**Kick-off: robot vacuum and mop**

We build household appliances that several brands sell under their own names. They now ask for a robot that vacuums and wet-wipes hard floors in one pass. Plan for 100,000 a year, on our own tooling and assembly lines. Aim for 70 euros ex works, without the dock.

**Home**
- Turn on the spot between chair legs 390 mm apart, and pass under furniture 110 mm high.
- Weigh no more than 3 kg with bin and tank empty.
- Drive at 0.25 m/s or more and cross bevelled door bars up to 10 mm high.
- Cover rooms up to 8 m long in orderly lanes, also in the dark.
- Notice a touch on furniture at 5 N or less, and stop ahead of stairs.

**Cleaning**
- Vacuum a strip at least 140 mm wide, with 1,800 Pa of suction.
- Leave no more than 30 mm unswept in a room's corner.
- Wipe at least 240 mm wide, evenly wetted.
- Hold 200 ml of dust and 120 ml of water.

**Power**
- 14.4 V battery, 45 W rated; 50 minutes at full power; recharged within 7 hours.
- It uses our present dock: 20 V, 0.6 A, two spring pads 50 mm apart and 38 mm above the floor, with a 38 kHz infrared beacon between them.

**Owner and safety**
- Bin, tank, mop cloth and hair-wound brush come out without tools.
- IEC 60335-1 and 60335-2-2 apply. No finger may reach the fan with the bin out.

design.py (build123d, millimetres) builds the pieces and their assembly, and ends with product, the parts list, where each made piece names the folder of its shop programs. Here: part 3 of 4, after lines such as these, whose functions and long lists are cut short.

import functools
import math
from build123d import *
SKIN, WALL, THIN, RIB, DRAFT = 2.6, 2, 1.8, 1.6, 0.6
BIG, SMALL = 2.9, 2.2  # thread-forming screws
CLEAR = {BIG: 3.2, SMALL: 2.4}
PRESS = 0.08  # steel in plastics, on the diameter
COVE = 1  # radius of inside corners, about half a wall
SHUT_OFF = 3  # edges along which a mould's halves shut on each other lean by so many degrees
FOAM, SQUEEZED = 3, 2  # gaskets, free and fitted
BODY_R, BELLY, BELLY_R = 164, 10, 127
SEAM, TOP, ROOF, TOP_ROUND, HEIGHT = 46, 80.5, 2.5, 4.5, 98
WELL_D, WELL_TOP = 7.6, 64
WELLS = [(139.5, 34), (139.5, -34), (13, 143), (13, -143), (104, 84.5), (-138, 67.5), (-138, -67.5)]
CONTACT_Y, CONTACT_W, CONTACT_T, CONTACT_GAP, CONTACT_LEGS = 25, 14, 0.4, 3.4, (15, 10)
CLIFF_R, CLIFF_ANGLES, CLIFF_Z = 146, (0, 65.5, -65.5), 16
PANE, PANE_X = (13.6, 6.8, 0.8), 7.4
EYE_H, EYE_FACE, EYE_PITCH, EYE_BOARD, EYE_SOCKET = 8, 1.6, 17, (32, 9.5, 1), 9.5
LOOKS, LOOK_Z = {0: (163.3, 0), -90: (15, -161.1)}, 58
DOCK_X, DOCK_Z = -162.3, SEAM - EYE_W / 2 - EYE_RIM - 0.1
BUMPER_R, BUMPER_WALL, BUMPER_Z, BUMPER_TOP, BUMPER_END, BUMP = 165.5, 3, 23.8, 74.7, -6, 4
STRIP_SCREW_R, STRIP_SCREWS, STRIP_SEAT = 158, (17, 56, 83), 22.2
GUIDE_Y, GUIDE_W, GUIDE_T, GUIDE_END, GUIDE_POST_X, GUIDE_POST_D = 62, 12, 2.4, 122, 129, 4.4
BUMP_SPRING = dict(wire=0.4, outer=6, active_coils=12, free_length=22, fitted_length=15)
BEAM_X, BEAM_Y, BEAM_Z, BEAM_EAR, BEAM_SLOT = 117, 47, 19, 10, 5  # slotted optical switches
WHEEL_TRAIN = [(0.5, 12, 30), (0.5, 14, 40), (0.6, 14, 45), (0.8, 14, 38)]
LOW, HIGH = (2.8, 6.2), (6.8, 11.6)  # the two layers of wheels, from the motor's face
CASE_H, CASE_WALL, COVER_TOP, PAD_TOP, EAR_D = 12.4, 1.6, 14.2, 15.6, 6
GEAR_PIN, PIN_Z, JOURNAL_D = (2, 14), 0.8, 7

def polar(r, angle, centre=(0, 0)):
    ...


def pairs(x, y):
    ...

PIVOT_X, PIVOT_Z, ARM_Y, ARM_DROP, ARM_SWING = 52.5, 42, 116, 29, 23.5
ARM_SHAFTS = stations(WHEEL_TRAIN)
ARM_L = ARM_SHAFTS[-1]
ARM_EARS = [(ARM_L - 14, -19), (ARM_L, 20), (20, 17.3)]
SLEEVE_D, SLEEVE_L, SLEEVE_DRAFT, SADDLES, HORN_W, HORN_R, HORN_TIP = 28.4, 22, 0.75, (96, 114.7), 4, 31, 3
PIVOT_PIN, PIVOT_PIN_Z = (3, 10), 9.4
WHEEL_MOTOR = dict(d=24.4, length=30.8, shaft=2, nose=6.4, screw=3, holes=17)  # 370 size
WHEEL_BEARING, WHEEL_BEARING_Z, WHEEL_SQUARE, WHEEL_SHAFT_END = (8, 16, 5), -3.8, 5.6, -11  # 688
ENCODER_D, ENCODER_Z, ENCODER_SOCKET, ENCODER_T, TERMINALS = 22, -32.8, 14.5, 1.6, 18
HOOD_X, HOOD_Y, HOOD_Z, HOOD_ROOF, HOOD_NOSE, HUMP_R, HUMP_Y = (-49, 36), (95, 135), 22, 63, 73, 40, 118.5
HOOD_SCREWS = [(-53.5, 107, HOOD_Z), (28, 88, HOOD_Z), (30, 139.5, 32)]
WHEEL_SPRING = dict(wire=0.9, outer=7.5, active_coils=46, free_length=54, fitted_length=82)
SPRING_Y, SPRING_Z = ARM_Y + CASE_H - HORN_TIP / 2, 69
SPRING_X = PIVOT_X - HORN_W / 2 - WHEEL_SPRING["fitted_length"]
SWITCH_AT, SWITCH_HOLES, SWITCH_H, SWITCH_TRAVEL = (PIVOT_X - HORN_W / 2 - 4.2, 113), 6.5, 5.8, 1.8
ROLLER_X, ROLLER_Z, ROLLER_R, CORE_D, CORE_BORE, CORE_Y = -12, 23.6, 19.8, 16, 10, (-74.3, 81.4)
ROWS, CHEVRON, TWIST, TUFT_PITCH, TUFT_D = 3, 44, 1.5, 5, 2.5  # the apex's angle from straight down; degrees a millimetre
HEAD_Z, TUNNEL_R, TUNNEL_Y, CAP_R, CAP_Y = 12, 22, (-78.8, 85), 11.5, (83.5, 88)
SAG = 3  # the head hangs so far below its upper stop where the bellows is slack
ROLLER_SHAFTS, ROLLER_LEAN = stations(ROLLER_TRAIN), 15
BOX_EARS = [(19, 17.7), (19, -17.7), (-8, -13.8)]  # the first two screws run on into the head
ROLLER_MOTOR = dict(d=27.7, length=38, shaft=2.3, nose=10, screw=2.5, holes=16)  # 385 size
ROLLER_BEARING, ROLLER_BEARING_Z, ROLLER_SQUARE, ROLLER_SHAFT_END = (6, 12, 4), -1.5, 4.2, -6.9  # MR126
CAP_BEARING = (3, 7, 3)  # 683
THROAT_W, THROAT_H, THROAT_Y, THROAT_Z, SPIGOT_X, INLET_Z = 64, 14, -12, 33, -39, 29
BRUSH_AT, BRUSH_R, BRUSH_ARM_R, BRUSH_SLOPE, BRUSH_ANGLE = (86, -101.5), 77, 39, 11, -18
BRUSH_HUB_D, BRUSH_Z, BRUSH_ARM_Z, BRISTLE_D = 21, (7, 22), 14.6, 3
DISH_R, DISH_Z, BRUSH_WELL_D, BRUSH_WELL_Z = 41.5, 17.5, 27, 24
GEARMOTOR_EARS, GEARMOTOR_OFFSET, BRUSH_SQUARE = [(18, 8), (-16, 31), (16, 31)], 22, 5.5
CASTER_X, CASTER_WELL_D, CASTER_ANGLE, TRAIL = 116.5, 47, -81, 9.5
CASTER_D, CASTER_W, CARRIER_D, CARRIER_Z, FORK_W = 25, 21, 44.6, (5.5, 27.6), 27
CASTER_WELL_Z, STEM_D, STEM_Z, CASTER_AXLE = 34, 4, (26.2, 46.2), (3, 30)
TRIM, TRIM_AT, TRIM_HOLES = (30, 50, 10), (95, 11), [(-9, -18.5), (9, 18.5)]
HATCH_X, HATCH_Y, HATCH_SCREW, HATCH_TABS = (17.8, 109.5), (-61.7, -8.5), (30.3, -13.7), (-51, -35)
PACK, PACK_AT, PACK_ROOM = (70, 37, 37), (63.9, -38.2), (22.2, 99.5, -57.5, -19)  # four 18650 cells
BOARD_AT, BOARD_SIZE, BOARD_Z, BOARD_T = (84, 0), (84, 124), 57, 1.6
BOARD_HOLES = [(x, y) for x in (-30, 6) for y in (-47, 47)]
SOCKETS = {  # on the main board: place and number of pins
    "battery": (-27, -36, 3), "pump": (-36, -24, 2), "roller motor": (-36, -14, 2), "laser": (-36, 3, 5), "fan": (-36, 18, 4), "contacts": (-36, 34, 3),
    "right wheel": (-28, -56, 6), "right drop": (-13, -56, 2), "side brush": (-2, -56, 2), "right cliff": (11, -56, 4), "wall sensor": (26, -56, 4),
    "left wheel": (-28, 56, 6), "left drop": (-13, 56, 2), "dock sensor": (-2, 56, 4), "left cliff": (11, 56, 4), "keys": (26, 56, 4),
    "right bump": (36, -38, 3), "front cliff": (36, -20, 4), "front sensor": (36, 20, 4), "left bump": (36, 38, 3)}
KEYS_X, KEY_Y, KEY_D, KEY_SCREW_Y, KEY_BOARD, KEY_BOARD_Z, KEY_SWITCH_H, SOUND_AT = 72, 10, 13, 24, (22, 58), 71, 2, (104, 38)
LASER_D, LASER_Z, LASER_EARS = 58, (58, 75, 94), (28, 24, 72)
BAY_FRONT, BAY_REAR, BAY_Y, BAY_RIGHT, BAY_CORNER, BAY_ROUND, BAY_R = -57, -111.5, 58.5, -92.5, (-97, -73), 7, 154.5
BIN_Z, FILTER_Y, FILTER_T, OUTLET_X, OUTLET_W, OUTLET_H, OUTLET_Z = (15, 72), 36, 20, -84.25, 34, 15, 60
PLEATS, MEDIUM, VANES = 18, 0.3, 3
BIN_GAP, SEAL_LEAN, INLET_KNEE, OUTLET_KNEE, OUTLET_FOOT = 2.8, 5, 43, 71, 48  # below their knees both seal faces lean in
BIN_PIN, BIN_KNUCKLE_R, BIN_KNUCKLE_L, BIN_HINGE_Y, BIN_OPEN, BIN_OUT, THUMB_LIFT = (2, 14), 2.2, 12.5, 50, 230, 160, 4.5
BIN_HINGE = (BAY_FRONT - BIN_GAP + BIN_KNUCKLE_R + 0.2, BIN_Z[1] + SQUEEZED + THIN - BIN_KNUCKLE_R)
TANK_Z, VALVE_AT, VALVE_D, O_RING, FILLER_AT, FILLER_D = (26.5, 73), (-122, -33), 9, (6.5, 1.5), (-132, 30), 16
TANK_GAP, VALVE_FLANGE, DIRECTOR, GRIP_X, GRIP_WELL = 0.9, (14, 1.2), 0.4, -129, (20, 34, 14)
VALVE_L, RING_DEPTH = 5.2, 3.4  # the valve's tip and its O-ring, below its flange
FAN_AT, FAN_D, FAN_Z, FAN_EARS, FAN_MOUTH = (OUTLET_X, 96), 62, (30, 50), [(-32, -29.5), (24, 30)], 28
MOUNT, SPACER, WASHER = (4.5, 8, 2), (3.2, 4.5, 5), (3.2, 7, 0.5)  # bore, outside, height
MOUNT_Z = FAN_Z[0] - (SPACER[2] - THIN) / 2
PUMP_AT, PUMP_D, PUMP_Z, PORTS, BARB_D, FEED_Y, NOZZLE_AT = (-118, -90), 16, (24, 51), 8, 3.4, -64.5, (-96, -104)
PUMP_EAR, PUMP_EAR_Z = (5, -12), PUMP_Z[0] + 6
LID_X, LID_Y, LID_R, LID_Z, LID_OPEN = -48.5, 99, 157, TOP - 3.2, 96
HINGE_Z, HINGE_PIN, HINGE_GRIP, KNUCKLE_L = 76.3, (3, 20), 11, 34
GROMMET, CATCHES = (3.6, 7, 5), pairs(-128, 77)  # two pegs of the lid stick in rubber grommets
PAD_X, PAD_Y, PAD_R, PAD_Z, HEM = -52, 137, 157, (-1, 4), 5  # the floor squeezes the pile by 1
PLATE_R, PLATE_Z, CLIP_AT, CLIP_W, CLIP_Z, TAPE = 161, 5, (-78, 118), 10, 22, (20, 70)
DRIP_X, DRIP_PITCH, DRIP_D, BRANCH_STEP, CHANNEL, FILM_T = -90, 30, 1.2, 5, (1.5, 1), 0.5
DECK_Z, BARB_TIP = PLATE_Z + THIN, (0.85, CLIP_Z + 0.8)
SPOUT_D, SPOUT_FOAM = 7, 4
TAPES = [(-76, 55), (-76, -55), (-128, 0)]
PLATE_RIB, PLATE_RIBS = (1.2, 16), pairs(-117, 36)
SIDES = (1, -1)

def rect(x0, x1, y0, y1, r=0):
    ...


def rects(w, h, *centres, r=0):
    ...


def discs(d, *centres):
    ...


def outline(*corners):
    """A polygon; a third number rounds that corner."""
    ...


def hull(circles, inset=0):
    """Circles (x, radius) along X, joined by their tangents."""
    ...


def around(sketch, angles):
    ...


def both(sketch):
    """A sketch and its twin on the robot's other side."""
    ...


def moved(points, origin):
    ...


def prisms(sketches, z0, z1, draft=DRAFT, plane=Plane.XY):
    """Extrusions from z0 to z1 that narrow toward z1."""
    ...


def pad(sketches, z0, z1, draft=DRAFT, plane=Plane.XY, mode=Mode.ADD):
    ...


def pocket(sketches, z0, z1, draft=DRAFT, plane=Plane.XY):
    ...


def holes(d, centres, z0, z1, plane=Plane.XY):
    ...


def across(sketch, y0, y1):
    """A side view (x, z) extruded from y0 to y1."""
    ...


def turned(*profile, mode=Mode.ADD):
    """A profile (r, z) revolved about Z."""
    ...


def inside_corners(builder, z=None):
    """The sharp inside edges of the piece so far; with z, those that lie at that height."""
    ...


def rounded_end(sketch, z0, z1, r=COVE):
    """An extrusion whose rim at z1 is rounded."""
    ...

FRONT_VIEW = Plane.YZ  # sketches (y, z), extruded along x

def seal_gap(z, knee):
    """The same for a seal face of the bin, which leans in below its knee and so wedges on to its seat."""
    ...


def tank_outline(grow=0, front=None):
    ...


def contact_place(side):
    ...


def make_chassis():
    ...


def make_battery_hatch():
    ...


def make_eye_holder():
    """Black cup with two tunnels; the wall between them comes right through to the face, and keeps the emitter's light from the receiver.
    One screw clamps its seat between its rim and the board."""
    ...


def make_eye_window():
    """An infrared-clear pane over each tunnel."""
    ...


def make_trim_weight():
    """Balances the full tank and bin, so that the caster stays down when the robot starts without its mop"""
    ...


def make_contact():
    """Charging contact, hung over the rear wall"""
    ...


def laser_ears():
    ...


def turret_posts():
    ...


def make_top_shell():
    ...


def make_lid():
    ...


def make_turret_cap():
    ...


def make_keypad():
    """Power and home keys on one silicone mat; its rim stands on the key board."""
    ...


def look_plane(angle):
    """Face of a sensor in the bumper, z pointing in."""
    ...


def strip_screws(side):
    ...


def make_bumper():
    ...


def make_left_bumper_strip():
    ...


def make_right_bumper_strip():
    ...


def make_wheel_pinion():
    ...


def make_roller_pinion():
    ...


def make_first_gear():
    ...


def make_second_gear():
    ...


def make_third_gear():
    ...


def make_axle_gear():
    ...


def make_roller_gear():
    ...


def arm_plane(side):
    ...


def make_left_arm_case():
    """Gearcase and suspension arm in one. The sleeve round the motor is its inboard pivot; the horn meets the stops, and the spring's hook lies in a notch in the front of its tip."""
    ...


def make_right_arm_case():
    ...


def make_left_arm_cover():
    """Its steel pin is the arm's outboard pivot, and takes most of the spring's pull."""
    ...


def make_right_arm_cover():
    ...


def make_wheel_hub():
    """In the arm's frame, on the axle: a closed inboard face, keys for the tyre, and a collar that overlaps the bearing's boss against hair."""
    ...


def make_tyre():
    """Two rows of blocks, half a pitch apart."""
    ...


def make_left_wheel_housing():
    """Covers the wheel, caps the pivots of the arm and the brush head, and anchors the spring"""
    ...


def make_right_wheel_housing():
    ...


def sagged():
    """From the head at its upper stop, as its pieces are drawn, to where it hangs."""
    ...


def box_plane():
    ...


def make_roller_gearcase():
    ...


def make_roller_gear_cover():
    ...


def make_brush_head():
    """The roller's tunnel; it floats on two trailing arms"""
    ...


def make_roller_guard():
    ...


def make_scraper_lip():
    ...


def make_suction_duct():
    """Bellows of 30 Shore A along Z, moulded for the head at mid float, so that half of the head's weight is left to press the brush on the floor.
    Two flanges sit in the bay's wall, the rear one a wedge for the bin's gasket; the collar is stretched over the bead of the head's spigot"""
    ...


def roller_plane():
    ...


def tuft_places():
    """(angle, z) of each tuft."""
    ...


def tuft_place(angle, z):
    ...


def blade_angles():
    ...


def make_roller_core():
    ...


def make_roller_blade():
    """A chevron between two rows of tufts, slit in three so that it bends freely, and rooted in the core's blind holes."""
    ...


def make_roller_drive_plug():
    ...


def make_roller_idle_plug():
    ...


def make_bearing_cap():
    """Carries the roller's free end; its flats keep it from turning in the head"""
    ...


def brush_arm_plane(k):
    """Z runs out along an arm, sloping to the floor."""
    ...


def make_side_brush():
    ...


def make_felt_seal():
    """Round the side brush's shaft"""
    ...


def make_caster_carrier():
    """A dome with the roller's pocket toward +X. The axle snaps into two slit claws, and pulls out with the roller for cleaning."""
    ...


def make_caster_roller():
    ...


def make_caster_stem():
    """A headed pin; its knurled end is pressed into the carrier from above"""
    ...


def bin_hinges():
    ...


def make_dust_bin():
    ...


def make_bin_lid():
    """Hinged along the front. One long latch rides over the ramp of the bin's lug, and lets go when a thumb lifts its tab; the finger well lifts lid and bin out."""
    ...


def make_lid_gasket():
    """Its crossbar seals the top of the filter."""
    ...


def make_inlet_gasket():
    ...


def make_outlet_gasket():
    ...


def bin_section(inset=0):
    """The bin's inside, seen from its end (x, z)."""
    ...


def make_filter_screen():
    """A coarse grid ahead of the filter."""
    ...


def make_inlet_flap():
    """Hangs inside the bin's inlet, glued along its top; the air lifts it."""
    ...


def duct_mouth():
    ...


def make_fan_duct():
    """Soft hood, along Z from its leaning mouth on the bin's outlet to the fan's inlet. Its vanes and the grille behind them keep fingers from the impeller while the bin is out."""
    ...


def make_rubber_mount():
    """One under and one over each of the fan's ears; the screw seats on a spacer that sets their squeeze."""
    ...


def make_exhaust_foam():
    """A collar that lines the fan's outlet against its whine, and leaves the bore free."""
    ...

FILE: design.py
def make_water_tank():
    """A ridge round the rim and one in the valve's recess direct the two ultrasonic welds; they are drawn before they melt down."""
    low, rim = TANK_Z[0], TANK_Z[1] - DIRECTOR
    seat, middle = low + VALVE_FLANGE[1] + DIRECTOR, -TANK_GAP - THIN / 2
    ring = (VALVE_D + VALVE_FLANGE[0]) / 2
    with BuildPart() as p:
        add(rounded_end(tank_outline(-TANK_GAP), rim, low, 2 * COVE))
        add(rounded_end(tank_outline(-TANK_GAP - THIN), rim, low + THIN), mode=Mode.SUBTRACT)
        pad(tank_outline(middle + DIRECTOR) - tank_outline(middle - DIRECTOR), rim, rim + DIRECTOR, 30)
        pad(discs(VALVE_FLANGE[0] + 3.4, VALVE_AT), low + 1, seat + THIN)
        holes(VALVE_FLANGE[0] + 0.2, [VALVE_AT], low, seat)
        holes(VALVE_D + 0.1, [VALVE_AT], low, seat + THIN)
        pad(discs(ring + 2 * DIRECTOR, VALVE_AT) - discs(ring - 2 * DIRECTOR, VALVE_AT), seat, seat - DIRECTOR, 30)
    return p.part


def make_tank_lid():
    """Welded on; a tongue locates it. Finger and thumb pinch the bar of a well, over the valve."""
    high, well, (length, width, depth) = TANK_Z[1], (GRIP_X, VALVE_AT[1]), GRIP_WELL
    top = high + THIN
    with BuildPart() as p:
        pad(tank_outline(-TANK_GAP), high, top)
        add(rounded_end(rects(length + 2 * THIN, width + 2 * THIN, well, r=5 + THIN), high, top - depth - THIN, COVE + THIN))
        fillet(inside_corners(p), THIN / 2)
        pad(tank_outline(-TANK_GAP - THIN - 0.1) - tank_outline(-TANK_GAP - THIN - 1.5), high, high - 2)
        add(rounded_end(rects(length, width, well, r=5), top, top - depth), mode=Mode.SUBTRACT)
        pad(rects(length + 1, WALL, well), top, top - depth - 0.5, -DRAFT)
        fillet([e for e in inside_corners(p) if abs(e.center().Y - well[1]) < WALL and abs(e.center().X - GRIP_X) < length / 2 + 0.5], COVE / 2)
        holes(FILLER_D, [FILLER_AT], high, top)
    return p.part


def make_tank_plug():
    """Its bead holds under the lid; the pinhole lets air in as the pump draws."""
    r = FILLER_D / 2
    with BuildPart() as p:
        turned((0.25, 1.8), (r + 3, 1.8, 0.6), (r + 3, 0), (r + 0.25, 0), (r + 0.25, -THIN), (r + 0.8, -THIN - 0.7), (r - 0.5, -4.5), (r - 2, -4.5), (r - 2, 0), (0.25, 0))
        pad(rect(-3, 3, r, r + 9, 2), 0.6, 1.8, 0)
    return p.part


# ---- Mop
def mop_outline(r, inset=0):
    front, side, r = PAD_X - inset, PAD_Y - inset, r - inset
    with BuildSketch() as s:
        add(rect(-BODY_R - 5, front, -side, side) & discs(2 * r))
        corners = s.vertices().group_by(Axis.X)
        fillet(corners[-1], 13 - inset)
        fillet([v for v in s.vertices() if abs(abs(v.Y) - side) < 0.01 and v.X < front - 15], 14 - inset)
    return s.sketch


def branches():
    """The water's way from the nozzle: to the middle, then halved three times into branches of one length. Gives the runs and the drip holes."""
    (nx, ny), x = NOZZLE_AT, DRIP_X - 3 * BRANCH_STEP
    runs, ends = [((nx, ny), (x, ny)), ((x, ny), (x, 0))], [0]
    for half in (2 * DRIP_PITCH, DRIP_PITCH, DRIP_PITCH / 2):
        runs += [run for y in ends for run in (((x, y), (x + BRANCH_STEP, y)), ((x + BRANCH_STEP, y - half), (x + BRANCH_STEP, y + half)))]
        x, ends = x + BRANCH_STEP, [y + side * half for y in ends for side in SIDES]
    return runs, [(x, y) for y in ends]


def clip(side, profile):
    """A side view (y, z) of one of the mop plate's clips, between its two tapered flanks."""
    cx, cy = CLIP_AT
    view = outline(*[(side * (cy + y), z) for y, z in profile])
    return prisms(view, cx - CLIP_W, cx + CLIP_W, 0, FRONT_VIEW)[0] & prisms(rects(CLIP_W + 0.8, 12, (cx, side * cy)), DECK_Z - 1, SEAM, SHUT_OFF)[0]


def clip_windows(grow=0):
    cx, cy = CLIP_AT
    return both(rect(cx - CLIP_W / 2 - 0.5 - grow, cx + CLIP_W / 2 + 0.5 + grow, cy - 0.29 - grow, cy + 2 + grow))


def make_mop_plate():
    """A flat panel backs the whole pad, with the hook tapes sunk in it. Grooves under a film share the water equally among eight drip holes;
    two ramped clips let go under a pull. It bears on the belly with its front rim and with two ribs behind the clips."""
    (runs, drips), half = branches(), CHANNEL[0] / 2
    hook = (-1.8, DECK_Z - 1), (-0.3, DECK_Z - 1), (-0.12, CLIP_Z - 0.15), BARB_TIP, (BARB_TIP[0], CLIP_Z + 1.1), (-0.6, CLIP_Z + 3.6), (-1.45, CLIP_Z + 3.6)
    with BuildSketch() as grooves:
        add([rect(min(xa, xb) - half, max(xa, xb) + half, min(ya, yb) - half, max(ya, yb) + half) for (xa, ya), (xb, yb) in runs] + [discs(3, NOZZLE_AT)])
    with BuildPart() as p:
        pad(mop_outline(PLATE_R + 2, 2), PLATE_Z, BELLY - 0.2)
        pocket(mop_outline(PLATE_R + 2, 2 + THIN), BELLY, DECK_Z)
        pad(rects(*PLATE_RIB, *PLATE_RIBS), DECK_Z, BELLY - 0.2)
        pad(mop_outline(PAD_R, HEM + 0.5) - rects(TAPE[0] + 1, TAPE[1] + 1, *TAPES, r=0.5), PLATE_Z, PAD_Z[1], 0)
        pocket(grooves.sketch, DECK_Z, DECK_Z - CHANNEL[1], 0)
        add([clip(side, hook) for side in SIDES])
        pocket(clip_windows(), PAD_Z[1], DECK_Z, 0)
        holes(DRIP_D, drips, PAD_Z[1], DECK_Z)
    return p.part


def make_channel_film():
    """Self-adhesive; it roofs the mop plate's grooves"""
    with BuildPart() as p:
        pad(rect(DRIP_X - 3 * BRANCH_STEP - 5, DRIP_X + 5, NOZZLE_AT[1] - 6, 6 - NOZZLE_AT[1], 3) - discs(3, NOZZLE_AT), 0, FILM_T, 0)
    return p.part


def make_nozzle_gasket():
    """On the film; the chassis's spout presses on it"""
    return make_ring(3, SPOUT_D + 3, SPOUT_FOAM)


def make_mop_pad():
    with BuildPart() as p:
        pad(mop_outline(PAD_R, 0.6), *PAD_Z, 0)
    return p.part


# ---- Bare boards
def make_main_board():
    with BuildPart() as p:
        pad(rects(*BOARD_SIZE, r=4), 0, BOARD_T, 0)
        holes(CLEAR[SMALL], BOARD_HOLES, 0, BOARD_T)
    return p.part


def make_key_board():
    with BuildPart() as p:
        pad(rects(*KEY_BOARD, r=2), 0, BOARD_T, 0)
        holes(CLEAR[SMALL], pairs(0, KEY_SCREW_Y), 0, BOARD_T)
    return p.part


def make_eye_board():
    with BuildPart() as p:
        pad(rects(*EYE_BOARD[:2], r=1.2), 0, EYE_BOARD[2], 0)
        holes(CLEAR[SMALL], [(0, 0)], 0, EYE_BOARD[2])
    return p.part


def make_dock_board():
    return make_eye_board()


def encoder_outline():
    return rect(-ENCODER_D / 2, ENCODER_D / 2, -ENCODER_D / 2 + 3, ENCODER_SOCKET + 4.5, 3)


def make_encoder_board():
    """Soldered on the motor's two terminals."""
    with BuildPart() as p:
        pad(encoder_outline(), 0, ENCODER_T, 0)
        holes(4, [(0, 0)], 0, ENCODER_T)
        holes(1.6, [(side * TERMINALS / 2, 0) for side in SIDES], 0, ENCODER_T)
    return p.part


# ---- Bought parts
def make_screw(d, length, tapping=True):
    head_d, head_h = {BIG: (5.5, 2.4), SMALL: (4.2, 1.8), 3: (5.6, 2.4), 2.5: (5, 2.1)}[d]
    tip = (0.1 * d, 0.8 * d) if tapping else (0.38 * d, 0.12 * d)
    with BuildPart() as p:
        turned((0, -length), (tip[0], -length), (d / 2, tip[1] - length), (d / 2, 0), (head_d / 2, 0), (head_d / 2, head_h / 2), (head_d / 3, head_h), (0, head_h))
        pocket(around(rects(0.55 * head_d, 0.13 * head_d), (0, 90)), head_h, head_h / 2, 0)
    return p.part


def make_dowel(d, length):
    with BuildPart() as p:
        pad(discs(d), 0, length, 0)
        chamfer(p.edges().filter_by(GeomType.CIRCLE), 0.1 * d)
    return p.part


def make_ring(bore, outside, width):
    with BuildPart() as p:
        pad(discs(outside) - discs(bore), 0, width, 0)
    return p.part


def make_inner_ring(bore, outside, width):
    return make_ring(bore, bore + (outside - bore) / 3, width)


def make_outer_ring(bore, outside, width):
    return make_ring(bore + (outside - bore) / 3 + 0.1, outside, width)


def make_spring(spring):
    return make_ring(spring["outer"] - 2 * spring["wire"], spring["outer"], spring["fitted_length"])


def make_motor_can(motor):
    r, back = motor["d"] / 2, -motor["length"]
    with BuildPart() as p:
        turned((0, back - 1.8), (3.2, back - 1.8), (3.2, back), (r, back), (r, 0, 0.8), (motor["nose"] / 2, 0), (motor["nose"] / 2, 1.7), (0, 1.7))
        pad(discs(1.5, (-TERMINALS / 2, 0), (TERMINALS / 2, 0)), back, back - 4, 0)
        holes(motor["shaft"] + 0.06, [(0, 0)], back - 2, 2)
        holes(motor["screw"], pairs(0, motor["holes"] / 2), 0, -4)
    return p.part


def make_motor_rotor(motor, tail):
    with BuildPart() as p:
        pad(discs(motor["shaft"]), -motor["length"] - tail, HIGH[0], 0)
    return p.part

def make_brush_gearmotor():
    """On the side brush's axis, standing on z = 0."""
    with BuildPart() as p:
        pad(Rot(0, 0, 90) * hull([(0, 12), (GEARMOTOR_OFFSET, 13.5)]), 0, 11, 0)
        pad([discs(8, *GEARMOTOR_EARS), outline((0, -4), *sorted(GEARMOTOR_EARS, key=lambda e: -e[0]))], 0, WALL, 0)
        pad(discs(24.4, (0, GEARMOTOR_OFFSET)), 11, 30, 0)
        pad(discs(1.5, (-8, GEARMOTOR_OFFSET), (8, GEARMOTOR_OFFSET)), 30, 33, 0)
        holes(CLEAR[BIG], GEARMOTOR_EARS, 0, WALL)
        holes(8.06, [(0, 0)], 0, 8)
    return p.part


def make_brush_shaft():
    end = BRUSH_Z[0] + 4.6 - BRUSH_WELL_Z - WALL
    with BuildPart() as p:
        pad(discs(8), 8, -WALL - 2, 0)
        pad(rects(BRUSH_SQUARE, BRUSH_SQUARE), -WALL - 2, end, 0)
        holes(3, [(0, 0)], end, end + 8)
    return p.part


def make_fan_housing():
    """Scroll with its inlet on top, its outlet to the rear, and the driver under it."""
    h, r = FAN_Z[1] - FAN_Z[0], FAN_D / 2
    scroll = lambda inset: discs(FAN_D - 2 * inset) + rect(-36 - inset, 0, -24 + inset, -inset)
    with BuildPart() as p:
        pad(scroll(0), 0, h, 0)
        for x, y in FAN_EARS:
            pad(Rot(0, 0, math.degrees(math.atan2(y, x))) * hull([(r - 2, 4.5), (math.hypot(x, y), 4.5)]), 0, THIN, 0)
        pad(discs(FAN_MOUTH + 3), h, h + 4, 0)
        pad(discs(34), 0, -8, 0)
        pocket(scroll(1.5), 1.5, h - 1.5, 0)
        holes(FAN_MOUTH, [(0, 0)], h - 2, h + 4)
        pad(discs(FAN_MOUTH + 1) & rects(1.2, FAN_D, *[(5.2 * k, 0) for k in range(-2, 3)]), h, h + 4, 0)  # a stiff grille with gaps of 4, too narrow for a child's finger
        holes(3.06, [(0, 0)], -6, 2)
        holes(SPACER[1] + 0.7, FAN_EARS, 0, THIN)
    return p.part


def make_fan_impeller():
    with BuildPart() as p:
        pad(discs(3), -6, 3, 0)
        turned((0, 2), (25, 2), (25, 3), (7, 4), (3, 10), (0, 10))
        pad(around(outline((11, 3), (22, -11), (22.8, -10.4), (11.8, 3.6)), range(0, 360, 40)), 2.5, 16.5, 0)
    return p.part


def make_laser_base():
    low, deck, _ = LASER_Z
    ear_z = LASER_EARS[2]
    with BuildPart() as p:
        pad([discs(LASER_D + 4), discs(22, (0, 40))], low, deck, 0)
        pad(rects(2 * LASER_EARS[0] + 8, 2 * LASER_EARS[1] + 8, r=4), ear_z - WALL, ear_z, 0)
        pad(rect(LASER_D / 2, LASER_D / 2 + 5, -5, 5), low + 1, low + 6, 0)  # its socket
        holes(CLEAR[SMALL], laser_ears(), low, deck)
        holes(25.06, [(0, 0)], deck - 8, deck)
    return p.part


def make_laser_head():
    _, deck, top = LASER_Z
    with BuildPart() as p:
        turned((0, deck - 8), (12.5, deck - 8), (12.5, deck + 0.5), (LASER_D / 2, deck + 0.5), (LASER_D / 2, top, 2), (0, top))
        holes(8, [(side * 11, TOP + 6) for side in SIDES], 22, 32, FRONT_VIEW)
    return p.part


def make_battery_pack():
    length, width, height = PACK
    with BuildPart() as p:
        pad(rects(width, height, (0, height / 2), r=9), -length / 2, length / 2, 0, FRONT_VIEW)
        fillet(p.faces().sort_by(Axis.X)[-1].edges(), 1.5)  # the shrink sleeve
        add(across(outline((-length / 2 - 6, height - 22), (-length / 2, height - 22), (-length / 2, height), (-length / 2 - 6, height, 1.5)), -6.5, 6.5))
    return p.part


def make_drop_switch():
    with BuildPart() as p:
        pad(rects(6.5, 12.8), 0, SWITCH_H, 0)
        for d, centre in zip((2, CLEAR[SMALL]), pairs(0, SWITCH_HOLES / 2)):
            holes(d, [centre], 0, SWITCH_H)
        holes(1.66, [(5.2, SWITCH_H / 2)], -2.7, 4, FRONT_VIEW)
    return p.part


def make_switch_plunger():
    with BuildPart() as p:
        pad(discs(1.6, (5.2, SWITCH_H / 2)), -2, PIVOT_X - HORN_W / 2 - SWITCH_AT[0], 0, FRONT_VIEW)
    return p.part


def make_beam_switch():
    with BuildPart() as p:
        pad(rects(6, BEAM_SLOT + 8.6), 0, 10, 0)
        pad(rect(-3, 3, -BEAM_EAR - 3, 0), 0, WALL, 0)
        pocket(rects(7, BEAM_SLOT), 3, 10, 0)
        holes(CLEAR[SMALL], [(0, -BEAM_EAR)], 0, WALL)
    return p.part


def make_filter():
    """Deep mini-pleats, 0.03 square metres of medium, in a frame."""
    frame, pitch = 1.8, 2.2
    low, high, first = BIN_Z[0] + THIN + frame, BIN_Z[1] - frame, OUTLET_X - 1.1 - pitch * (PLEATS - 0.5) / 2
    gaps = lambda shift: rects(pitch / 2 - MEDIUM, high - low, *[(first + pitch * (k + shift), (low + high) / 2) for k in range(PLEATS)])
    with BuildPart() as p:
        pad(bin_section(), 0, FILTER_T, 0)
        pocket(gaps(0), 0, FILTER_T - 1, 0)
        pocket(gaps(0.5), 1, FILTER_T, 0)
    return p.part


def make_tank_valve():
    """It goes in from below, and its flange is welded there."""
    r, (flange_d, flange_t) = VALVE_D / 2, VALVE_FLANGE
    tip, low, high = -VALVE_L, -RING_DEPTH - 1, -RING_DEPTH + 1
    with BuildPart() as p:
        turned((1.5, tip), (r - 0.6, tip), (r, tip + 0.6), (r, low), (O_RING[0] / 2, low), (O_RING[0] / 2, high), (r, high), (r, 0), (flange_d / 2, 0), (flange_d / 2, flange_t), (r, flange_t), (r, 3), (r - 0.4, 3.4), (1.5, 3.4))
    return p.part


def make_o_ring():
    with BuildPart() as p:
        Torus(sum(O_RING) / 2, O_RING[1] / 2)
    return p.part


def make_tank_socket():
    """Its funnel takes the tank's valve and eases the O-ring in; an elbow leads to the pump's tube. It stands on z = 0."""
    reach = FEED_Y - VALVE_AT[1]
    with BuildPart() as p:
        pad(discs(VALVE_D + 4), 0, 8, 0)
        pad([rect(-3, 3, reach, 0), discs(6, (0, reach))], 0, 5, 0)
        pad(rect(-3, 3, 0, 14), 0, WALL, 0)
        pad(discs(BARB_D, (0, reach)), 5, 11, 0)
        holes(VALVE_D + 0.05, [(0, 0)], 3, 8)
        pocket(discs(VALVE_D + 1.1), 8, 6.8, 25)
        holes(2, [(0, 0), (0, reach)], 1.5, 11)
        add(across(discs(1.8, (0, 2.6)), reach, 0), mode=Mode.SUBTRACT)
        holes(CLEAR[SMALL], [(0, 11)], 0, WALL)
    return p.part


def make_pump():
    height = PUMP_Z[1] - PUMP_Z[0]
    with BuildPart() as p:
        pad(discs(PUMP_D), 0, height, 0)
        pad(Rot(0, 0, math.degrees(math.atan2(*PUMP_EAR[::-1]))) * hull([(4, 3.4), (math.hypot(*PUMP_EAR), 3.4)]) - discs(CLEAR[SMALL], PUMP_EAR), PUMP_EAR_Z - PUMP_Z[0], PUMP_EAR_Z - PUMP_Z[0] + WALL, 0)
        pad(discs(BARB_D, *pairs(0, PORTS / 2)), height, height + 6, 0)
        holes(2, pairs(0, PORTS / 2), height - 4, height + 6)
        add(across(discs(1.8, (0, height - 3)), -PORTS / 2, PORTS / 2), mode=Mode.SUBTRACT)
    return p.part


def make_tube(start, port):
    """Silicone tube 3 x 5, from a barb on the floor over to a port of the pump."""
    end, crest = (PUMP_AT[0], PUMP_AT[1] + port * PORTS / 2, PUMP_Z[1]), PUMP_Z[1] + 16
    with BuildPart() as p:
        with BuildLine() as path:
            FilletPolyline(start, (*start[:2], crest), (*end[:2], crest), end, radius=8)
        sweep(Pos(*start) * (discs(5) - discs(3)), path.line)
    return p.part


def make_roller_tuft():
    root = CORE_BORE / 2 + 0.3
    with BuildPart() as p:
        turned((0, root), (TUFT_D / 2 + 0.03, root), (TUFT_D / 2 + 0.03, CORE_D / 2), (TUFT_PITCH / 2, ROLLER_R - 0.2), (0, ROLLER_R))
    return p.part


def make_side_bristles():
    """A bundle along an arm's Z."""
    with BuildPart() as p:
        turned((0, BRUSH_ARM_R - 6), (BRISTLE_D / 2, BRUSH_ARM_R - 6), (BRISTLE_D / 2, BRUSH_ARM_R + 1), (2.5, BRUSH_R - 14), (2.1, BRUSH_R), (0, BRUSH_R))
    return p.part


def make_mop_binding():
    with BuildPart() as p:
        pad(mop_outline(PAD_R) - mop_outline(PAD_R, HEM), PAD_Z[0] - 0.3, PAD_Z[1] + 0.6, 0)
        fillet(p.edges().group_by(Axis.Z)[0], 0.25)
        add(make_mop_pad(), mode=Mode.SUBTRACT)
    return p.part


def make_hook_tape():
    """Its hooks reach into the loops on the pad's back."""
    with BuildPart() as p:
        pad(rects(*TAPE), PAD_Z[1] - 0.3, PLATE_Z, 0)
    return p.part


# ---- Assembly
POSE = Location((0, 0, HEIGHT), (180, 0, 0))
FLIP = Rot(180, 0, 0)


def at(x, y, z):
    return [x, -y, HEIGHT - z]


def way(x, y, z):
    return [x, -y, -z]


def on_arms(*places):
    """The same places in the left arm's frame and in the right's."""
    return [POSE * arm_plane(side).location * place for side in SIDES for place in places]


def from_above(points, z):
    return [POSE * Pos(x, y, z) for x, y in points]


def from_below(points, z):
    return [POSE * Pos(x, y, z) * FLIP for x, y in points]


EYES = [Rot(0, 0, a) * Pos(CLIFF_R, 0, CLIFF_Z) * Rot(0, 0, 90 if a < 0 else -90) for a in CLIFF_ANGLES] + [look_plane(a).location for a in LOOKS]
DOCK_EYE = Pos(DOCK_X, 0, DOCK_Z) * FRONT_VIEW.location

if __name__ == "__main__":
    head = POSE * sagged()
    box, roller = head * box_plane().location, head * roller_plane().location
    axle, box_axle = Pos(ARM_L, 0, 0), Pos(ROLLER_SHAFTS[-1], 0, 0)
    left, right = on_arms(Pos())
    brush = POSE * Pos(*BRUSH_AT) * Rot(0, 0, BRUSH_ANGLE)
    caster = POSE * Pos(CASTER_X, 0) * Rot(0, 0, CASTER_ANGLE)
    caster_axle = caster * Pos(TRAIL, 0, CASTER_D / 2) * Rot(90, 0, 0)
    cap = head * Plane((ROLLER_X, CAP_Y[0], ROLLER_Z), x_dir=(0, 0, -1), z_dir=(0, 1, 0)).location
    drive_end = head * Plane((ROLLER_X, CORE_Y[0], ROLLER_Z), x_dir=box_plane().x_dir, z_dir=(0, 1, 0)).location
    gearmotor, fan = POSE * Pos(*BRUSH_AT, BRUSH_WELL_Z + WALL), POSE * Pos(*FAN_AT, FAN_Z[0])
    socket_z, spring_seat, guide_z = TANK_Z[0] - 8.5, GUIDE_END - BUMP_SPRING["fitted_length"], BUMPER_Z + GUIDE_T / 2
    flap = POSE * Pos(BAY_FRONT - seal_gap(INLET_Z + 2, INLET_KNEE) - THIN, THROAT_Y, INLET_Z + 2) * Rot(0, SEAL_LEAN - 90, 0)
    inlet = POSE * Pos(BAY_FRONT - seal_gap(INLET_Z, INLET_KNEE), THROAT_Y, INLET_Z) * Rot(0, SEAL_LEAN, 0) * FRONT_VIEW.location
    outlet = POSE * Pos(OUTLET_X, duct_mouth() - SQUEEZED, OUTLET_Z) * Rot(-90 - SEAL_LEAN, 0, 0)
    fan_posts, spacer_top = moved(FAN_EARS, FAN_AT), MOUNT_Z + SPACER[2]
    switches = [POSE * Pos(*SWITCH_AT, HOOD_ROOF), POSE * Pos(SWITCH_AT[0], -SWITCH_AT[1], HOOD_ROOF + SWITCH_H) * FLIP]
    encoders = [left * Pos(0, 0, ENCODER_Z) * Rot(0, 180, 0), right * Pos(0, 0, ENCODER_Z) * FLIP]

    big_screw, switch_screw, small_screw, cover_screw = make_screw(BIG, 9.5), make_screw(SMALL, 13), make_screw(SMALL, 6.5), make_screw(SMALL, 9.5)
    long_screw, fan_screw, wheel_motor_screw, roller_motor_screw = make_screw(SMALL, 19), make_screw(BIG, 13), make_screw(3, 5, False), make_screw(2.5, 5, False)
    window, eye_board, contact, gear_pin, hinge_pin, grommet = make_eye_window(), make_eye_board(), make_contact(), make_dowel(*GEAR_PIN), make_dowel(*HINGE_PIN), make_ring(*GROMMET)
    wheel_can, wheel_rotor, wheel_pinion = make_motor_can(WHEEL_MOTOR), make_motor_rotor(WHEEL_MOTOR, 8), make_wheel_pinion()
    first_gear, second_gear, third_gear, axle_gear = make_first_gear(), make_second_gear(), make_third_gear(), make_axle_gear()
    wheel_inner, wheel_outer, tyre = make_inner_ring(*WHEEL_BEARING), make_outer_ring(*WHEEL_BEARING), make_tyre()
    encoder_board, encoder_magnet = make_encoder_board(), make_ring(WHEEL_MOTOR["shaft"] - PRESS, 12, 2.5)
    wheel_spring, bump_spring, drop_switch, plunger, beam_switch = make_spring(WHEEL_SPRING), make_spring(BUMP_SPRING), make_drop_switch(), make_switch_plunger(), make_beam_switch()
    blade, tuft, bristles, mount, tape = make_roller_blade(), make_roller_tuft(), make_side_bristles(), make_rubber_mount(), make_hook_tape()
    holder, pivot_pin, bin_pin, trim_screw = make_eye_holder(), make_dowel(*PIVOT_PIN), make_dowel(*BIN_PIN), make_screw(BIG, 19)

    assembly = Compound(children=[
        POSE * make_chassis(),  # Chassis-1
        POSE * make_battery_hatch(),  # Battery hatch-1
        *[p * big_screw for p in from_below([HATCH_SCREW], BELLY + 2.3)],  # Hatch screw
        POSE * Pos(*PACK_AT, BELLY + SKIN) * make_battery_pack(),  # Battery pack-1
        POSE * Pos(*BOARD_AT, BOARD_Z) * make_main_board(),  # Main board-1
        *[p * small_screw for p in from_above(moved(BOARD_HOLES, BOARD_AT), BOARD_Z + BOARD_T)],  # Board screw
        POSE * Pos(*TRIM_AT, CASTER_WELL_Z + WALL) * make_trim_weight(),  # Trim weight-1
        *[p * trim_screw for p in from_above(moved(TRIM_HOLES, TRIM_AT), CASTER_WELL_Z + WALL + TRIM[2])],  # Trim screw
        *[POSE * p * holder for p in EYES + [DOCK_EYE]],  # Sensor holder
        *[POSE * p * Pos(side * PANE_X, 0, -EYE_FACE) * window for p in EYES + [DOCK_EYE] for side in SIDES],  # Sensor window
        *[POSE * p * Pos(0, 0, EYE_H) * eye_board for p in EYES],  # Sensor board
        POSE * DOCK_EYE * Pos(0, 0, EYE_H) * make_dock_board(),  # Dock board-1
        *[POSE * p * Pos(0, 0, EYE_H + EYE_BOARD[2]) * small_screw for p in EYES + [DOCK_EYE]],  # Sensor screw
        *[POSE * contact_place(side) * contact for side in SIDES],  # Charging contact
        POSE * make_top_shell(),  # Top shell-1
        *[p * big_screw for p in from_below(WELLS, WELL_TOP - WALL)],  # Shell screw
        POSE * make_turret_cap(),  # Turret cap-1
        *[p * big_screw for p in from_below(turret_posts(), TOP - ROOF)],  # Turret screw
        POSE * make_laser_base(),  # Laser base-1
        POSE * make_laser_head(),  # Laser head-1
        *[p * small_screw for p in from_below(laser_ears(), LASER_EARS[2] - WALL)],  # Laser screw
        POSE * Pos(KEYS_X, 0) * make_keypad(),  # Keypad-1
        POSE * Pos(KEYS_X, 0, KEY_BOARD_Z) * make_key_board(),  # Key board-1
        *[p * small_screw for p in from_below(pairs(KEYS_X, KEY_SCREW_Y), KEY_BOARD_Z)],  # Key board screw
        POSE * make_lid(),  # Lid-1
        *[POSE * Pos(LID_X, side * (LID_Y - HINGE_GRIP), HINGE_Z) * Rot(-90 * side, 0, 0) * hinge_pin for side in SIDES],  # Hinge pin
        *[p * grommet for p in from_above(CATCHES, LID_Z - 0.2 - GROMMET[2])],  # Lid grommet
        POSE * make_bumper(),  # Bumper-1
        POSE * make_left_bumper_strip(),  # Left bumper strip-1
        POSE * make_right_bumper_strip(),  # Right bumper strip-1
        *[p * small_screw for p in from_below(strip_screws(1) + strip_screws(-1), STRIP_SEAT)],  # Strip screw
        *[p * Rot(0, 90, 0) * bump_spring for p in from_above(pairs(spring_seat, GUIDE_Y), guide_z)],  # Bumper spring
        *[POSE * Pos(BEAM_X, side * BEAM_Y, BEAM_Z) * Rot(0, 0, 90 - 90 * side) * beam_switch for side in SIDES],  # Bump switch
        *[p * small_screw for p in from_above(pairs(BEAM_X, BEAM_Y - BEAM_EAR), BEAM_Z + WALL)],  # Switch screw
        POSE * make_left_wheel_housing(),  # Left wheel housing-1
        POSE * make_right_wheel_housing(),  # Right wheel housing-1
        *[POSE * Pos(x, side * y, z + WALL) * big_screw for side in SIDES for x, y, z in HOOD_SCREWS],  # Housing screw
        *[p * Rot(0, 90, 0) * wheel_spring for p in from_above(pairs(SPRING_X, SPRING_Y), SPRING_Z)],  # Wheel spring
        *[p * drop_switch for p in switches],  # Drop switch
        *[p * plunger for p in switches],  # Switch plunger
        *[p * switch_screw for p in from_above(pairs(SWITCH_AT[0], SWITCH_AT[1] - SWITCH_HOLES / 2), HOOD_ROOF + SWITCH_H)],  # Drop switch screw
        left * make_left_arm_case(),  # Left arm case-1
        right * make_right_arm_case(),  # Right arm case-1
        left * make_left_arm_cover(),  # Left arm cover-1
        right * make_right_arm_cover(),  # Right arm cover-1
        *[arm * Pos(x, side * y, CASE_H + 1) * cover_screw for arm, side in zip((left, right), SIDES) for x, y in ARM_EARS],  # Arm screw
        *[p * pivot_pin for p in on_arms(Pos(0, 0, PIVOT_PIN_Z))],  # Pivot pin
        *[p * wheel_can for p in (left, right)],  # Wheel motor
        *[p * wheel_rotor for p in (left, right)],  # Wheel motor rotor
        *[p * wheel_motor_screw for p in on_arms(*[Pos(x, y, THIN) for x, y in pairs(0, WHEEL_MOTOR["holes"] / 2)])],  # Wheel motor screw
        *[p * encoder_board for p in encoders],  # Encoder board
        *[p * Pos(0, 0, 3.2) * encoder_magnet for p in encoders],  # Encoder magnet
        *[p * wheel_pinion for p in (left, right)],  # Wheel pinion
        *[p * Pos(0, 0, PIN_Z) * gear_pin for p in on_arms(*[Pos(x, 0) for x in ARM_SHAFTS[1:-1]]) + [box * Pos(ROLLER_SHAFTS[1], 0)]],  # Gear pin
        *[p * first_gear for p in on_arms(Pos(ARM_SHAFTS[1], 0))],  # First gear
        *[p * second_gear for p in on_arms(Pos(ARM_SHAFTS[2], 0))],  # Second gear
        *[p * third_gear for p in on_arms(Pos(ARM_SHAFTS[3], 0)) + [box * Pos(ROLLER_SHAFTS[1], 0)]],  # Third gear
        *[p * axle_gear for p in on_arms(axle)],  # Axle gear
        *[p * wheel_inner for p in on_arms(Pos(ARM_L, 0, WHEEL_BEARING_Z))],  # Wheel bearing inner
        *[p * wheel_outer for p in on_arms(Pos(ARM_L, 0, WHEEL_BEARING_Z))],  # Wheel bearing outer
        *[p * make_wheel_hub() for p in on_arms(axle)],  # Wheel hub
        *[p * tyre for p in on_arms(axle)],  # Tyre
        *[p * big_screw for p in on_arms(Pos(ARM_L, 0, WHEEL_SHAFT_END - WALL) * FLIP)],  # Wheel screw
        head * make_brush_head(),  # Brush head-1
        head * make_roller_guard(),  # Roller guard-1
        head * make_scraper_lip(),  # Scraper lip-1
        POSE * Pos(BAY_FRONT, THROAT_Y, INLET_Z) * FRONT_VIEW.location * make_suction_duct(),  # Suction duct-1
        box * make_roller_gearcase(),  # Roller gearcase-1
        box * make_roller_gear_cover(),  # Roller gear cover-1
        *[box * Pos(x, y, CASE_H + 1) * long_screw for x, y in BOX_EARS[:2]],  # Gearcase screw
        box * Pos(*BOX_EARS[2], CASE_H + 1) * cover_screw,  # Cover screw-1
        box * make_motor_can(ROLLER_MOTOR),  # Roller motor-1
        box * make_motor_rotor(ROLLER_MOTOR, 2.5),  # Roller motor rotor-1
        *[box * Pos(x, y, THIN) * roller_motor_screw for x, y in pairs(0, ROLLER_MOTOR["holes"] / 2)],  # Roller motor screw
        box * make_roller_pinion(),  # Roller pinion-1
        box * box_axle * make_roller_gear(),  # Roller gear-1
        box * box_axle * Pos(0, 0, ROLLER_BEARING_Z) * make_inner_ring(*ROLLER_BEARING),  # Roller bearing inner-1
        box * box_axle * Pos(0, 0, ROLLER_BEARING_Z) * make_outer_ring(*ROLLER_BEARING),  # Roller bearing outer-1
        roller * make_roller_core(),  # Roller core-1
        *[roller * Rot(0, 0, a) * blade for a in blade_angles()],  # Roller blade
        *[roller * tuft_place(*t) * tuft for t in tuft_places()],  # Tuft
        drive_end * make_roller_drive_plug(),  # Roller drive plug-1
        roller * Pos(0, 0, CORE_Y[1]) * FLIP * make_roller_idle_plug(),  # Roller idle plug-1
        cap * Pos(0, 0, -7) * make_dowel(CAP_BEARING[0], 10),  # Roller pin-1
        cap * make_inner_ring(*CAP_BEARING),  # Cap bearing inner-1
        cap * make_outer_ring(*CAP_BEARING),  # Cap bearing outer-1
        cap * make_bearing_cap(),  # Bearing cap-1
        gearmotor * make_brush_gearmotor(),  # Brush gearmotor-1
        gearmotor * Rot(0, 0, BRUSH_ANGLE) * make_brush_shaft(),  # Brush shaft-1
        *[gearmotor * Pos(x, y, WALL) * big_screw for x, y in GEARMOTOR_EARS],  # Gearmotor screw
        POSE * Pos(*BRUSH_AT, BRUSH_Z[1]) * make_felt_seal(),  # Felt seal-1
        brush * make_side_brush(),  # Side brush-1
        *[brush * brush_arm_plane(k).location * bristles for k in range(3)],  # Side bristles
        brush * Pos(0, 0, BRUSH_Z[0] + 2.6) * FLIP * make_screw(3, 8, False),  # Brush screw-1
        caster * make_caster_carrier(),  # Caster carrier-1
        caster * make_caster_stem(),  # Caster stem-1
        caster_axle * make_caster_roller(),  # Caster roller-1
        caster_axle * Pos(0, 0, -CASTER_AXLE[1] / 2) * make_dowel(*CASTER_AXLE),  # Caster axle-1
        fan * make_fan_housing(),  # Fan housing-1
        fan * make_fan_impeller(),  # Fan impeller-1
        *[p * mount for z in (MOUNT_Z, spacer_top - MOUNT[2]) for p in from_above(fan_posts, z)],  # Rubber mount
        *[p * make_ring(*SPACER) for p in from_above(fan_posts, MOUNT_Z)],  # Fan spacer
        *[p * make_ring(*WASHER) for p in from_above(fan_posts, spacer_top)],  # Fan washer
        *[p * fan_screw for p in from_above(fan_posts, spacer_top + WASHER[2])],  # Fan screw
        POSE * Plane((OUTLET_X, duct_mouth(), OUTLET_Z), x_dir=(-1, 0, 0), z_dir=(0, 1, 0)).location * make_fan_duct(),  # Fan duct-1
        fan * Pos(-36, -12, (FAN_Z[1] - FAN_Z[0]) / 2) * Rot(0, -90, 0) * make_exhaust_foam(),  # Exhaust foam-1
        POSE * make_dust_bin(),  # Dust bin-1
        POSE * make_bin_lid(),  # Bin lid-1
        *[POSE * Pos(BIN_HINGE[0], y - BIN_PIN[1] / 2, BIN_HINGE[1]) * Rot(-90, 0, 0) * bin_pin for y in bin_hinges()],  # Bin hinge pin
        POSE * Pos(0, 0, BIN_Z[1] + SQUEEZED - FOAM) * make_lid_gasket(),  # Lid gasket-1
        inlet * make_inlet_gasket(),  # Inlet gasket-1
        outlet * make_outlet_gasket(),  # Outlet gasket-1
        flap * make_inlet_flap(),  # Inlet flap-1
        POSE * Pos(0, FILTER_Y - FILTER_T / 2) * Plane.XZ.location * make_filter_screen(),  # Filter screen-1
        POSE * Pos(0, FILTER_Y + FILTER_T / 2) * Plane.XZ.location * make_filter(),  # Filter-1
        POSE * make_water_tank(),  # Water tank-1
        POSE * make_tank_lid(),  # Tank lid-1
        POSE * Pos(*FILLER_AT, TANK_Z[1] + THIN) * make_tank_plug(),  # Tank plug-1
        POSE * Pos(*VALVE_AT, TANK_Z[0]) * make_tank_valve(),  # Tank valve-1
        POSE * Pos(*VALVE_AT, TANK_Z[0] - RING_DEPTH) * make_o_ring(),  # Valve O-ring-1
        POSE * Pos(*VALVE_AT, socket_z) * make_tank_socket(),  # Tank socket-1
        POSE * Pos(VALVE_AT[0], VALVE_AT[1] + 11, socket_z + WALL) * small_screw,  # Socket screw-1
        POSE * Pos(*PUMP_AT, PUMP_Z[0]) * make_pump(),  # Pump-1
        *[p * small_screw for p in from_above(moved([PUMP_EAR], PUMP_AT), PUMP_EAR_Z + WALL)],  # Pump screw
        POSE * make_tube((VALVE_AT[0], FEED_Y, socket_z + 5), 1),  # Feed tube-1
        POSE * make_tube((*NOZZLE_AT, 19), -1),  # Delivery tube-1
        POSE * make_mop_plate(),  # Mop plate-1
        POSE * Pos(0, 0, DECK_Z) * make_channel_film(),  # Channel film-1
        POSE * Pos(*NOZZLE_AT, DECK_Z + FILM_T) * make_nozzle_gasket(),  # Nozzle gasket-1
        *[p * tape for p in from_above(TAPES, 0)],  # Hook tape
        POSE * make_mop_pad(),  # Mop pad-1
        POSE * make_mop_binding(),  # Mop binding-1
    ])

    BLACK, GLOSS, SOFT, ORANGE, GREY, IVORY = "#2b2c30 plastic", "#1c1d20 plastic", "#26272a rubber", "#f07a1e plastic", "#8a8d92 plastic", "#e9e6da plastic"
    UP, DOWN, AHEAD, ASTERN = way(0, 0, 1), way(0, 0, -1), way(1, 0, 0), way(-1, 0, 0)
    TO_LEFT, TO_RIGHT = way(0, 1, 0), way(0, -1, 0)

    def made(material, finish, *names):
        return {n: {"folder": n.lower().replace(" ", "_"), "material": material, "finish": finish} for n in names}

    def bought(what, *names, **more):
        return {n: {"bought": what, **more} for n in names}

    def tapped(motor):
        return [{"male": False, "d": motor["screw"], "pitch": 0.5 if motor["screw"] == 3 else 0.45, "from": [x, y, 0], "to": [x, y, -4]} for x, y in pairs(0, motor["holes"] / 2)]

    def some(name, count, first=1):
        return [f"{name}-{k}" for k in range(first, first + count)]

    def one(*names, k=1):
        return [f"{n}-{k}" for n in names]

    def put(copies, direction=None, travel=30):
        return {"put": [copies] if isinstance(copies, str) else copies, **({"from": direction, "travel": travel} if direction else {})}

    def hinge(name, on, point, axis, **more):
        return {"name": name, "type": "hinge", "on": on, "moves": name, "at": at(*point), "axis": way(*axis), **more}

    def slide(name, point, axis, travel, **more):
        return {"name": name, "type": "slide", "on": "frame", "moves": name, "at": at(*point), "axis": way(*axis), "range": [0, travel], **more}

    def off_head(angle, travel=1):
        """A way in the head's side view, turned up from straight ahead."""
        x, z = polar(travel, angle + SAG)
        return way(x, 0, z)

    def on_plane(plane, x, z=7):
        return tuple(plane.from_local_coords((x, 0, z)))

    def gear_couples(train, joints, pinions, wheels):
        return [{"follows": joints[k], "drive": joints[k + 1], "ratio": -b / a, "between": [pinions[k], wheels[k]]} for k, (_, a, b) in enumerate(train)][::-1]

    HANDS = [("left", 1, 1), ("right", -1, 2)]  # name, side, number of its copies
    TUFTS, box_face = some("Tuft", len(tuft_places())), Plane(sagged() * box_plane().location)
    bodies, joins, joints, couples, stops, drives, modules = {"frame": ["Chassis-1"]}, [], [], [], [], [], []

    for hand, side, k in HANDS:
        arm, plane, out, inboard = f"{hand} arm", arm_plane(side), way(0, side, 0), way(0, -side, 0)
        case, cover, housing = (f"{hand.title()} {n}-1" for n in ("arm case", "arm cover", "wheel housing"))
        motor, rotor, pinion, board, disc, inner, outer, hub, rubber, screw = one("Wheel motor", "Wheel motor rotor", "Wheel pinion", "Encoder board", "Encoder magnet", "Wheel bearing inner", "Wheel bearing outer", "Wheel hub", "Tyre", "Wheel screw", k=k)
        gears, pins = one("First gear", "Second gear", "Third gear", "Axle gear", k=k), some("Gear pin", 3, 3 * k - 2)
        arm_screws, motor_screws = some("Arm screw", 3, 3 * k - 2), some("Wheel motor screw", 2, 2 * k - 1)
        shafts = [f"{hand} {n}" for n in ("rotor", "first gear", "second gear", "third gear", "wheel")]
        bodies |= {arm: [case, cover, f"Pivot pin-{k}", motor, board, outer, *pins, *arm_screws, *motor_screws], f"{hand} drop switch": [f"Switch plunger-{k}"]}
        bodies |= dict(zip(shafts, [[rotor, pinion, disc], gears[:1], gears[1:2], gears[2:3], [gears[3], inner, hub, rubber, screw]]))
        joins += [[case, outer, "press"], [f"Pivot pin-{k}", cover, "press"], [gears[3], inner, "press"], [rotor, pinion, "press"], [rotor, disc, "press"], [motor, board, "solder"], [rubber, hub, "overmould"]]
        joints += [hinge(arm, "frame", on_plane(plane, 0, -10), (0, 1, 0), range=[0, ARM_SWING])] + [hinge(n, arm, on_plane(plane, x), (0, 1, 0)) for n, x in zip(shafts, ARM_SHAFTS)]
        joints += [slide(f"{hand} drop switch", (SWITCH_AT[0], side * (SWITCH_AT[1] + 5.2), HOOD_ROOF + SWITCH_H / 2), (1, 0, 0), SWITCH_TRAVEL)]
        stops += [{"joint": arm, "at": a, "between": [case, housing]} for a in (0, ARM_SWING)]
        couples += gear_couples(WHEEL_TRAIN, shafts, [pinion, *gears], gears)
        drives += [{"joint": shafts[-1], "by": [motor, rotor], "rated": 0.22, "peak": 0.7, "speed": 500}]  # 4.7 mN m at 5,200 rpm, through 62.3:1 at 75%
        modules += [{"group": f"{hand} wheel", "steps": [put(hub), put(rubber, inboard)]},
                    {"group": f"{hand} module", "steps": [put(case), put([motor, rotor], inboard, 45), put(motor_screws, out), put(pinion, out), put(pins, out), put([inner, outer], out),
                                                          put([gears[0], gears[2]], out), put([gears[1], gears[3]], out), put(cover, out), put(arm_screws, out), put(f"Pivot pin-{k}", out),
                                                          put(f"@{hand} wheel", inboard, 45), put(screw, inboard, 45), put(board, inboard), put(disc, inboard)]}]

    def panes(k):
        return some("Sensor window", 2, 2 * k - 1)

    def eye_steps(k, direction):
        outward = [-v for v in direction]
        return [{"group": f"eye {k}", "steps": [put(f"Sensor holder-{k}"), put(panes(k), outward)]}, put(f"@eye {k}", outward), *[put(f"Sensor {n}-{k}", direction, 60) for n in ("board", "screw")]]

    def lead(socket, *points, d=1.2, body="frame", finish="red rubber", ends=None, pitch=2, plug=(0, 8), facing=1):
        """They leave the plug so far ahead of the pins and above the board's underside, and end on the body named: together, or each at one of ends.
        A socket that is turned round has a facing of -1."""
        x, y, pins = SOCKETS[socket]
        start, aside = moved([(x, y)], BOARD_AT)[0], (Vector(-1, 0, 0) if abs(y) > 50 else Vector(0, -1, 0)) * facing
        run = [Vector(p) for p in [(*start, BOARD_Z + BOARD_T), (start[0] + plug[0], start[1], BOARD_Z + plug[1]), *points]]
        feed, back = [], []
        for p, w in zip(run, headings(run)):
            aside = (aside - w * aside.dot(w)).normalized()
            apart = (pins - 1) * pitch / 2 if len(feed) < 2 else 0.52 * d
            feed.append(p + aside * apart), back.append(p - aside * apart)
        for core, more in zip((feed, back), ends or ([], [])):
            core += map(Vector, more)
        return [{"d": d, "finish": colour, "through": [[body if p is core[-1] else "frame", at(*p), way(*w)] for p, w in zip(core, headings(core))]} for core, colour in ((feed, finish), (back, "black rubber"))]

    def headings(run):
        chords = [(b - a).normalized() for a, b in zip(run, run[1:])]
        return [chords[0], *[(a + b).normalized() for a, b in zip(chords, chords[1:])], chords[-1]]

    def service_loop(centre, r, z0, z1, first, last):
        """Spare lead, coiled from one angle to the other."""
        angles = range(first, last, 45 if last > first else -45)
        return [(*polar(r, a, centre), z0 + (z1 - z0) * (a - first) / (last - first)) for a in (*angles, last)]

    def terminal(side):
        return box_face.from_local_coords((side * TERMINALS / 2, 0, -ROLLER_MOTOR["length"] - 4))

    def contact_eye(side):
        return (contact_place(side) * Pos(-CONTACT_GAP / 2 - CONTACT_T, 0, CONTACT_T - CONTACT_LEGS[1] + 3)).position

    def sided(side, *points):
        return [(x, side * y, z) for x, y, z in points]

    def eye_socket(k):
        return tuple((EYES[k] * Pos(EYE_SOCKET, 0, EYE_H + EYE_BOARD[2])).position)

    dock_socket = tuple((DOCK_EYE * Pos(EYE_SOCKET, 2, EYE_H + EYE_BOARD[2] + 1.5)).position)
    rear_run = [(10, 68, 70), (-40, 86, 67), (-56, 104, 67), (-68, 123, 66), (-100, 119, 62), (-121, 94, 62), (-128, 68, 67), (-138, 62.6, 68), (-147.4, 59.8, 67), (-150.6, 52, 63), (-153.2, 44, 58)]

    product = {
        "name": "Robot vacuum and mop",
        "yearly": 100000,
        "pieces": {
            **made("PC-ABS V0", BLACK, "Chassis"),
            **made("ABS", BLACK, "Battery hatch", "Bumper", "Left bumper strip", "Right bumper strip", "Left wheel housing", "Right wheel housing", "Wheel hub", "Brush head", "Roller guard", "Mop plate", "Sensor holder"),
            **made("ABS", GLOSS, "Top shell", "Lid", "Turret cap"),
            **made("PA6-GF30", GLOSS, "Left arm case", "Right arm case", "Left arm cover", "Right arm cover", "Roller gearcase", "Roller gear cover"),
            **made("acetal (POM)", IVORY, "Wheel pinion", "Roller pinion", "Second gear", "Axle gear", "Roller gear"),
            **made("PA6", GREY, "First gear", "Third gear"),
            **made("acetal (POM)", GLOSS, "Caster carrier", "Bearing cap"),
            **made("PA6", BLACK, "Caster roller"),
            **made("ABS", ORANGE, "Roller core", "Roller drive plug", "Roller idle plug"),
            **made("TPE", ORANGE, "Roller blade"),
            **made("TPE", "#38393c rubber", "Tyre", "Scraper lip", "Fan duct"),
            **made("TPU", GLOSS, "Side brush"),
            **made("silicone", SOFT, "Suction duct", "Tank plug"),
            **made("silicone", "clear", "Keypad"),
            **made("PC", "#4a3a30 plastic", "Sensor window"),
            **made("ABS", "clear", "Dust bin", "Bin lid", "Water tank", "Tank lid"),
            **made("PP", GREY, "Filter screen"),
            **made("rubber EPDM", SOFT, "Inlet flap", "Rubber mount"),
            **made("foam", "dark grey foam", "Exhaust foam", "Lid gasket", "Inlet gasket", "Outlet gasket", "Nozzle gasket"),
            **made("PET", "clear", "Channel film"),
            **made("felt", "dark grey felt", "Felt seal"),
            **made("fabric", "#9b8f80 fabric", "Mop pad"),
            **made("brass C260", "nickel", "Charging contact"),
            **made("cold-heading steel C10C", "zinc steel", "Caster stem"),
            **made("mild steel S235", "zinc steel", "Trim weight"),
            **made("FR4", "green", "Main board", "Key board", "Sensor board", "Dock board", "Encoder board"),
            **made("spring steel", "steel", "Wheel spring", "Bumper spring"),
            **bought("TAPPING 2.9x9.5", "Hatch screw", "Shell screw", "Turret screw", "Housing screw", "Wheel screw", "Gearmotor screw"),  # a wheel's screw locks in the thread that it forms; the square carries the torque
            **bought("TAPPING 2.9x13", "Fan screw"),
            **bought("TAPPING 2.9x19", "Trim screw"),
            **bought("TAPPING 2.2x6.5", "Board screw", "Pump screw", "Sensor screw", "Laser screw", "Key board screw", "Strip screw", "Switch screw", "Socket screw"),
            **bought("TAPPING 2.2x9.5", "Arm screw", "Cover screw"),
            **bought("TAPPING 2.2x13", "Drop switch screw"),
            **bought("TAPPING 2.2x19", "Gearcase screw"),
            **bought("ISO7045 M3x5", "Wheel motor screw"),
            **bought("ISO7045 M2.5x5", "Roller motor screw"),
            **bought("ISO7045 M3x8", "Brush screw"),  # this and the motors' screws have a locking patch
            **bought("ISO7089 M3", "Fan washer"),
            **bought("brass spacer 3.2 x 4.5 x 5", "Fan spacer", material="brass C360", finish="brass", grams=0.33),
            **bought("ISO2338 2x14", "Gear pin"),
            **bought("stainless pin 2 x 14, knurled at one end", "Bin hinge pin", material="stainless steel 303", finish="steel", grams=0.35),
            **bought("stainless pin 3 x 20, knurled at one end", "Hinge pin", material="stainless steel 303", finish="steel", grams=1.1),
            **bought("stainless pin 3 x 10, knurled at one end", "Roller pin", "Pivot pin", material="stainless steel 303", finish="steel", grams=0.55),
            **bought("stainless pin 3 x 30", "Caster axle", material="stainless steel 303", finish="steel", grams=1.7),
            **bought("rubber grommet 3.6 x 7 x 5, 40 Shore A", "Lid grommet", material="rubber EPDM", finish=SOFT, grams=0.2),
            **bought("BEARING 688", "Wheel bearing inner", "Wheel bearing outer"),
            **bought("BEARING 683", "Cap bearing inner", "Cap bearing outer"),
            **bought("sealed stainless ball bearing MR126 6 x 12 x 4", "Roller bearing inner", "Roller bearing outer", material="stainless steel 420", finish="steel", grams=0.9),
            **bought("brushed DC motor, 370 size, 12 V 3 W, 5200 rpm, knurled shaft", "Wheel motor", material="steel", finish="zinc steel", grams=53, threads=tapped(WHEEL_MOTOR)),
            **bought("brushed DC motor, 370 size, 12 V 3 W, 5200 rpm, knurled shaft", "Wheel motor rotor", material="steel", finish="steel", grams=1.1),
            **bought("brushed DC motor, 385 size, 14.4 V 10 W, 9500 rpm, knurled shaft", "Roller motor", material="steel", finish="zinc steel", grams=78, threads=tapped(ROLLER_MOTOR)),
            **bought("brushed DC motor, 385 size, 14.4 V 10 W, 9500 rpm, knurled shaft", "Roller motor rotor", material="steel", finish="steel", grams=1.6),
            **bought("side brush gear motor 12 V 1.5 W, 40:1, 160 rpm", "Brush gearmotor", material="steel", finish=GREY, grams=52),
            **bought("side brush gear motor 12 V 1.5 W, 40:1, 160 rpm", "Brush shaft", material="acetal (POM)", finish=IVORY, grams=3,
                     threads=[{"male": False, "d": 3, "pitch": 0.5, "from": [0, 0, BRUSH_Z[0] + 4.6 - BRUSH_WELL_Z - WALL], "to": [0, 0, BRUSH_Z[0] + 12.6 - BRUSH_WELL_Z - WALL]}]),
